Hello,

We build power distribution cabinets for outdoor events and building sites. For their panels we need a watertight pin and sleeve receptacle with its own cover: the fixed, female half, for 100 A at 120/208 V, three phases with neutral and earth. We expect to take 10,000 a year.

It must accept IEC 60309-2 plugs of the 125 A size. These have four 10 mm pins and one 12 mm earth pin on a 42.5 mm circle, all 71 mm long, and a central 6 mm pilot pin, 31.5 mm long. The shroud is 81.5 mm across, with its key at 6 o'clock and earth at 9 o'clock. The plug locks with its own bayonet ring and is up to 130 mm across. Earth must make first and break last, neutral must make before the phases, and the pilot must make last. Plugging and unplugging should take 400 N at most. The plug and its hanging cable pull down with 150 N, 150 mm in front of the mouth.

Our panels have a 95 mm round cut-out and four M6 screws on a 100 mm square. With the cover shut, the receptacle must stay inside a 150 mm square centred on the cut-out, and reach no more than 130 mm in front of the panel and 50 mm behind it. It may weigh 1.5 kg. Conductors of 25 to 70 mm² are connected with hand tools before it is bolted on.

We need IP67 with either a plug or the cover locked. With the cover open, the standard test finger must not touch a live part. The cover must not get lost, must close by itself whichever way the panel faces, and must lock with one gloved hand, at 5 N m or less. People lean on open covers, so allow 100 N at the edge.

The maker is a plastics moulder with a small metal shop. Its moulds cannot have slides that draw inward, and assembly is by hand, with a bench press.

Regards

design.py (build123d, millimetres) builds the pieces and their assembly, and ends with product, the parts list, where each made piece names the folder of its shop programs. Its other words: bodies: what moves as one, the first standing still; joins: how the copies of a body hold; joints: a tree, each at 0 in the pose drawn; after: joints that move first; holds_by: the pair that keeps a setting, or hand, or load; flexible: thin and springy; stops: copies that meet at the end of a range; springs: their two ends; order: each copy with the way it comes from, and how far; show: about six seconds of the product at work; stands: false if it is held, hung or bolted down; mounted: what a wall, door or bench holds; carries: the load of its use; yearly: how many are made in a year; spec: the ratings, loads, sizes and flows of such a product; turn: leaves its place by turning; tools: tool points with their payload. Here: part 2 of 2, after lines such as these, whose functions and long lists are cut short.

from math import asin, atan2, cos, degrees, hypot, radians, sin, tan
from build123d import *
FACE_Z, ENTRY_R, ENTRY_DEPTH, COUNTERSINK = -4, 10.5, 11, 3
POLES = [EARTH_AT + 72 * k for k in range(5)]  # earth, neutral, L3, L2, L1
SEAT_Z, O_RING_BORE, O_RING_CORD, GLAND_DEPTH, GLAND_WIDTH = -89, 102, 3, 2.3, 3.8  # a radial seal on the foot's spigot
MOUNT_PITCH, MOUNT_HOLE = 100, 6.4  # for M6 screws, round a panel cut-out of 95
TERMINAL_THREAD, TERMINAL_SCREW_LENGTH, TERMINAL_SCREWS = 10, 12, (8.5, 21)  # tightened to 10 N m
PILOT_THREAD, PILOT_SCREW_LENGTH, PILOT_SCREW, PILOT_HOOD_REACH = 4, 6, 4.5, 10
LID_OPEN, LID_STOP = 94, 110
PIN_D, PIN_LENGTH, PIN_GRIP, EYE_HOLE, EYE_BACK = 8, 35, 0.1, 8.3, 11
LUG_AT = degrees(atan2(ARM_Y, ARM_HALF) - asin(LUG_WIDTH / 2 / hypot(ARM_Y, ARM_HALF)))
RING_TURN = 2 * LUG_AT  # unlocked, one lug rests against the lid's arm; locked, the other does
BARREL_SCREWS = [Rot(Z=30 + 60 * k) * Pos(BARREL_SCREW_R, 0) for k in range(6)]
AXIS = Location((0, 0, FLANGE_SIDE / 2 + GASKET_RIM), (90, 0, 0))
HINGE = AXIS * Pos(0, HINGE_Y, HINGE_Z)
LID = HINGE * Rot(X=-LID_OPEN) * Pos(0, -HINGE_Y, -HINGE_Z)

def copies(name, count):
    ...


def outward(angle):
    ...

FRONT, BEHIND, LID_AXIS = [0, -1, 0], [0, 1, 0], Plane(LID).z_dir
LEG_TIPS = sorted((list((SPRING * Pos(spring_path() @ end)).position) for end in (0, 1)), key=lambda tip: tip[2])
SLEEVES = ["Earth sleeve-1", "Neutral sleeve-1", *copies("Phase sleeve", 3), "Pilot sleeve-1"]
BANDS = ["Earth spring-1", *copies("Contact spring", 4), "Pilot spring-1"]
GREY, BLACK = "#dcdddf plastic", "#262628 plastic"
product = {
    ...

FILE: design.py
    "pieces": {
        "Barrel": {"folder": "barrel", "material": "PA6 V0", "finish": GREY},
        "Flange": {"folder": "flange", "material": "PA6-GF30 V0", "finish": GREY},
        "Gasket": {"folder": "gasket", "material": "rubber EPDM", "finish": "black rubber"},
        "Front carrier": {"folder": "front_carrier", "material": "PA6-GF30 V0", "finish": BLACK},
        "Rear carrier": {"folder": "rear_carrier", "material": "PA6-GF30 V0", "finish": BLACK},
        "Earth sleeve": {"folder": "earth_sleeve", "material": "brass C360", "finish": "nickel"},
        "Neutral sleeve": {"folder": "neutral_sleeve", "material": "brass C360", "finish": "nickel"},
        "Phase sleeve": {"folder": "phase_sleeve", "material": "brass C360", "finish": "nickel"},
        "Pilot sleeve": {"folder": "pilot_sleeve", "material": "brass C360", "finish": "nickel"},
        "Contact spring": {"folder": "contact_spring", "material": "stainless spring steel 301", "finish": "stainless steel", "flexible": True},
        "Earth spring": {"folder": "earth_spring", "material": "stainless spring steel 301", "finish": "stainless steel", "flexible": True},
        "Pilot spring": {"folder": "pilot_spring", "material": "stainless spring steel 301", "finish": "stainless steel", "flexible": True},
        "Lid": {"folder": "lid", "material": "PA6-GF30 V0", "finish": "#4a8ff5 plastic"},
        "Locking ring": {"folder": "locking_ring", "material": "PA6 V0", "finish": GREY},
        "Lid seal": {"folder": "lid_seal", "material": "foam", "finish": "black rubber"},  # closed-cell EPDM sponge
        "Lid spring": {"folder": "lid_spring", "material": "stainless spring steel 301", "finish": "stainless steel"},
        "Label": {"folder": "label", "material": "polyester film", "finish": "white plastic"},
        "Hinge pin": {"bought": f"coiled pin ISO 8751 {PIN_D} x {PIN_LENGTH}, stainless", "material": "stainless spring steel 301", "finish": "stainless steel"},
        "O-ring": {"bought": f"ORING {O_RING_BORE}x{O_RING_CORD}", "material": "rubber EPDM"},
        "Terminal screw": {"bought": f"ISO4026 M{TERMINAL_THREAD}x{TERMINAL_SCREW_LENGTH}", "finish": "zinc steel"},
        "Pilot screw": {"bought": f"ISO4026 M{PILOT_THREAD}x{PILOT_SCREW_LENGTH}", "finish": "zinc steel"},
        "Barrel screw": {"bought": "TAPPING 3.5x13"},
        "Carrier screw": {"bought": "TAPPING 3.5x16"},
    },
    "bodies": {"housing": ["Barrel-1"], "lid": ["Lid-1", "Lid seal-1"], "ring": ["Locking ring-1"]},
    "joins": [["Hinge pin-1", "Barrel-1", "press"], ["Label-1", "Barrel-1", "glue"], ["Lid seal-1", "Lid-1", "glue"],
              ["Front carrier-1", "Rear carrier-1", "press"],
              ["Gasket-1", "Flange-1", "press"],  # stretched on, and clamped once the flange is on its panel
              ["Locking ring-1", "Lid-1", "snap"],  # captive under the bead, but free to turn
              *[[*pair, "snap"] for pair in zip(BANDS, SLEEVES)]],
    "joints": [
        {"name": "lid", "type": "hinge", "on": "housing", "moves": "lid", "at": list(HINGE.position), "axis": [-1, 0, 0],
         "range": [-LID_OPEN, LID_STOP - LID_OPEN], "holds_by": "posed"},
        {"name": "lock", "type": "hinge", "on": "lid", "moves": "ring", "at": list(LID.position), "axis": list(-LID_AXIS),
         "range": [0, RING_TURN], "after": {"lid": -LID_OPEN}, "holds_by": ["Locking ring-1", "Barrel-1"]},  # turns idly on the open lid
    ],
    "stops": [
        {"joint": "lid", "at": -LID_OPEN, "between": ["Lid seal-1", "Barrel-1"]},
        {"joint": "lid", "at": LID_STOP - LID_OPEN, "between": ["Lid-1", "Barrel-1"]},
        {"joint": "lock", "at": 0, "between": ["Locking ring-1", "Lid-1"]},
        {"joint": "lock", "at": RING_TURN, "between": ["Locking ring-1", "Lid-1"]},
    ],
    "springs": [{"copy": "Lid spring-1", "from": ["housing", LEG_TIPS[0]], "to": ["lid", LEG_TIPS[1]]}],
    "order": [
        {"put": ["Barrel-1"]},
        {"put": ["O-ring-1"], "from": BEHIND, "travel": 20},
        {"put": ["Flange-1"], "from": BEHIND, "travel": 25},
        {"put": copies("Barrel screw", len(BARREL_SCREWS)), "from": BEHIND, "travel": 25},
        {"group": "contacts", "steps": [
            {"put": SLEEVES},
            {"put": BANDS, "from": FRONT, "travel": 40},
            *[{"put": copies("Terminal screw", 10)[2 * k:2 * k + 2], "from": outward(angle), "travel": 25} for k, angle in enumerate(POLES)]]},
        {"group": "insert", "steps": [
            {"put": ["Front carrier-1"]},
            {"put": ["@contacts"], "from": BEHIND, "travel": 85},
            {"put": ["Rear carrier-1"], "from": BEHIND, "travel": 50},
            {"put": ["Pilot screw-1"], "from": outward(0), "travel": 12}]},
        {"put": ["@insert"], "from": BEHIND, "travel": 100},
        {"put": copies("Carrier screw", 3), "from": BEHIND, "travel": 55},
        {"group": "cover", "steps": [
            {"put": ["Lid-1"]},
            {"put": ["Lid seal-1"], "from": list(-LID_AXIS), "travel": 50},
            {"put": ["Locking ring-1"], "from": list(LID_AXIS), "travel": 35, "turn": {"at": list(LID.position), "axis": list(-LID_AXIS), "angle": LUG_AT}},
            {"put": ["Lid spring-1"], "from": list(Plane(LID).y_dir), "travel": 30,  # on a short slave pin, which the hinge pin drives out
             "turn": {"at": list(HINGE.position), "axis": [-1, 0, 0], "angle": 75}}]},
        {"put": ["@cover"], "from": [0, 0, 1], "travel": 40},
        {"put": ["Hinge pin-1"], "from": [1, 0, 0], "travel": 40},
        {"put": ["Gasket-1"], "from": BEHIND, "travel": 50},
        {"put": ["Label-1"], "from": [-1, 0, 0], "travel": 20},
    ],
    "show": [{"move": {"lid": -LID_OPEN}, "seconds": 1.4}, {"move": {"lock": RING_TURN}, "seconds": 1.2}, {"move": {"lock": 0}, "seconds": 1.2},
             {"move": {"lid": LID_STOP - LID_OPEN}, "seconds": 1.7}, {"move": {"lid": 0}, "seconds": 0.5}],
    "carries": [{"on": ["Barrel-1"], "newtons": 150}],  # plug and hanging cable
    "stands": False,
    "mounted": ["Flange-1"],  # by the installer's four screws
    "spec": {"mates": [["Front carrier-1", "CEE 125 5 socket", list((AXIS * Pos(Z=FACE_Z)).position), FRONT], ["Flange-1", f"holes {MOUNT_PITCH}"]],
             "swap": {"pull": FRONT, "grip": "Barrel-1", "release": "four panel screws, then the terminal screws", "live": False, "tools": True},
             "loads": [{"on": "Rear carrier-1", "newtons": 400, "way": BEHIND}, {"on": "Front carrier-1", "newtons": 400, "way": FRONT},
                       {"on": "Barrel-1", "newtons": 150, "way": [0, 0, -1], "at": list((AXIS * Pos(Z=150)).position)},
                       {"joint": "lid", "newtons": 100}, {"joint": "lock", "newton_metres": 10}],
             "volts": 208, "amps": 100, "hz": 60, "ka": 10, "watts_lost": 8, "ip": "IP67", "grams": 1300},  # behind the installation's fuses; IP67 with lid or plug locked
}
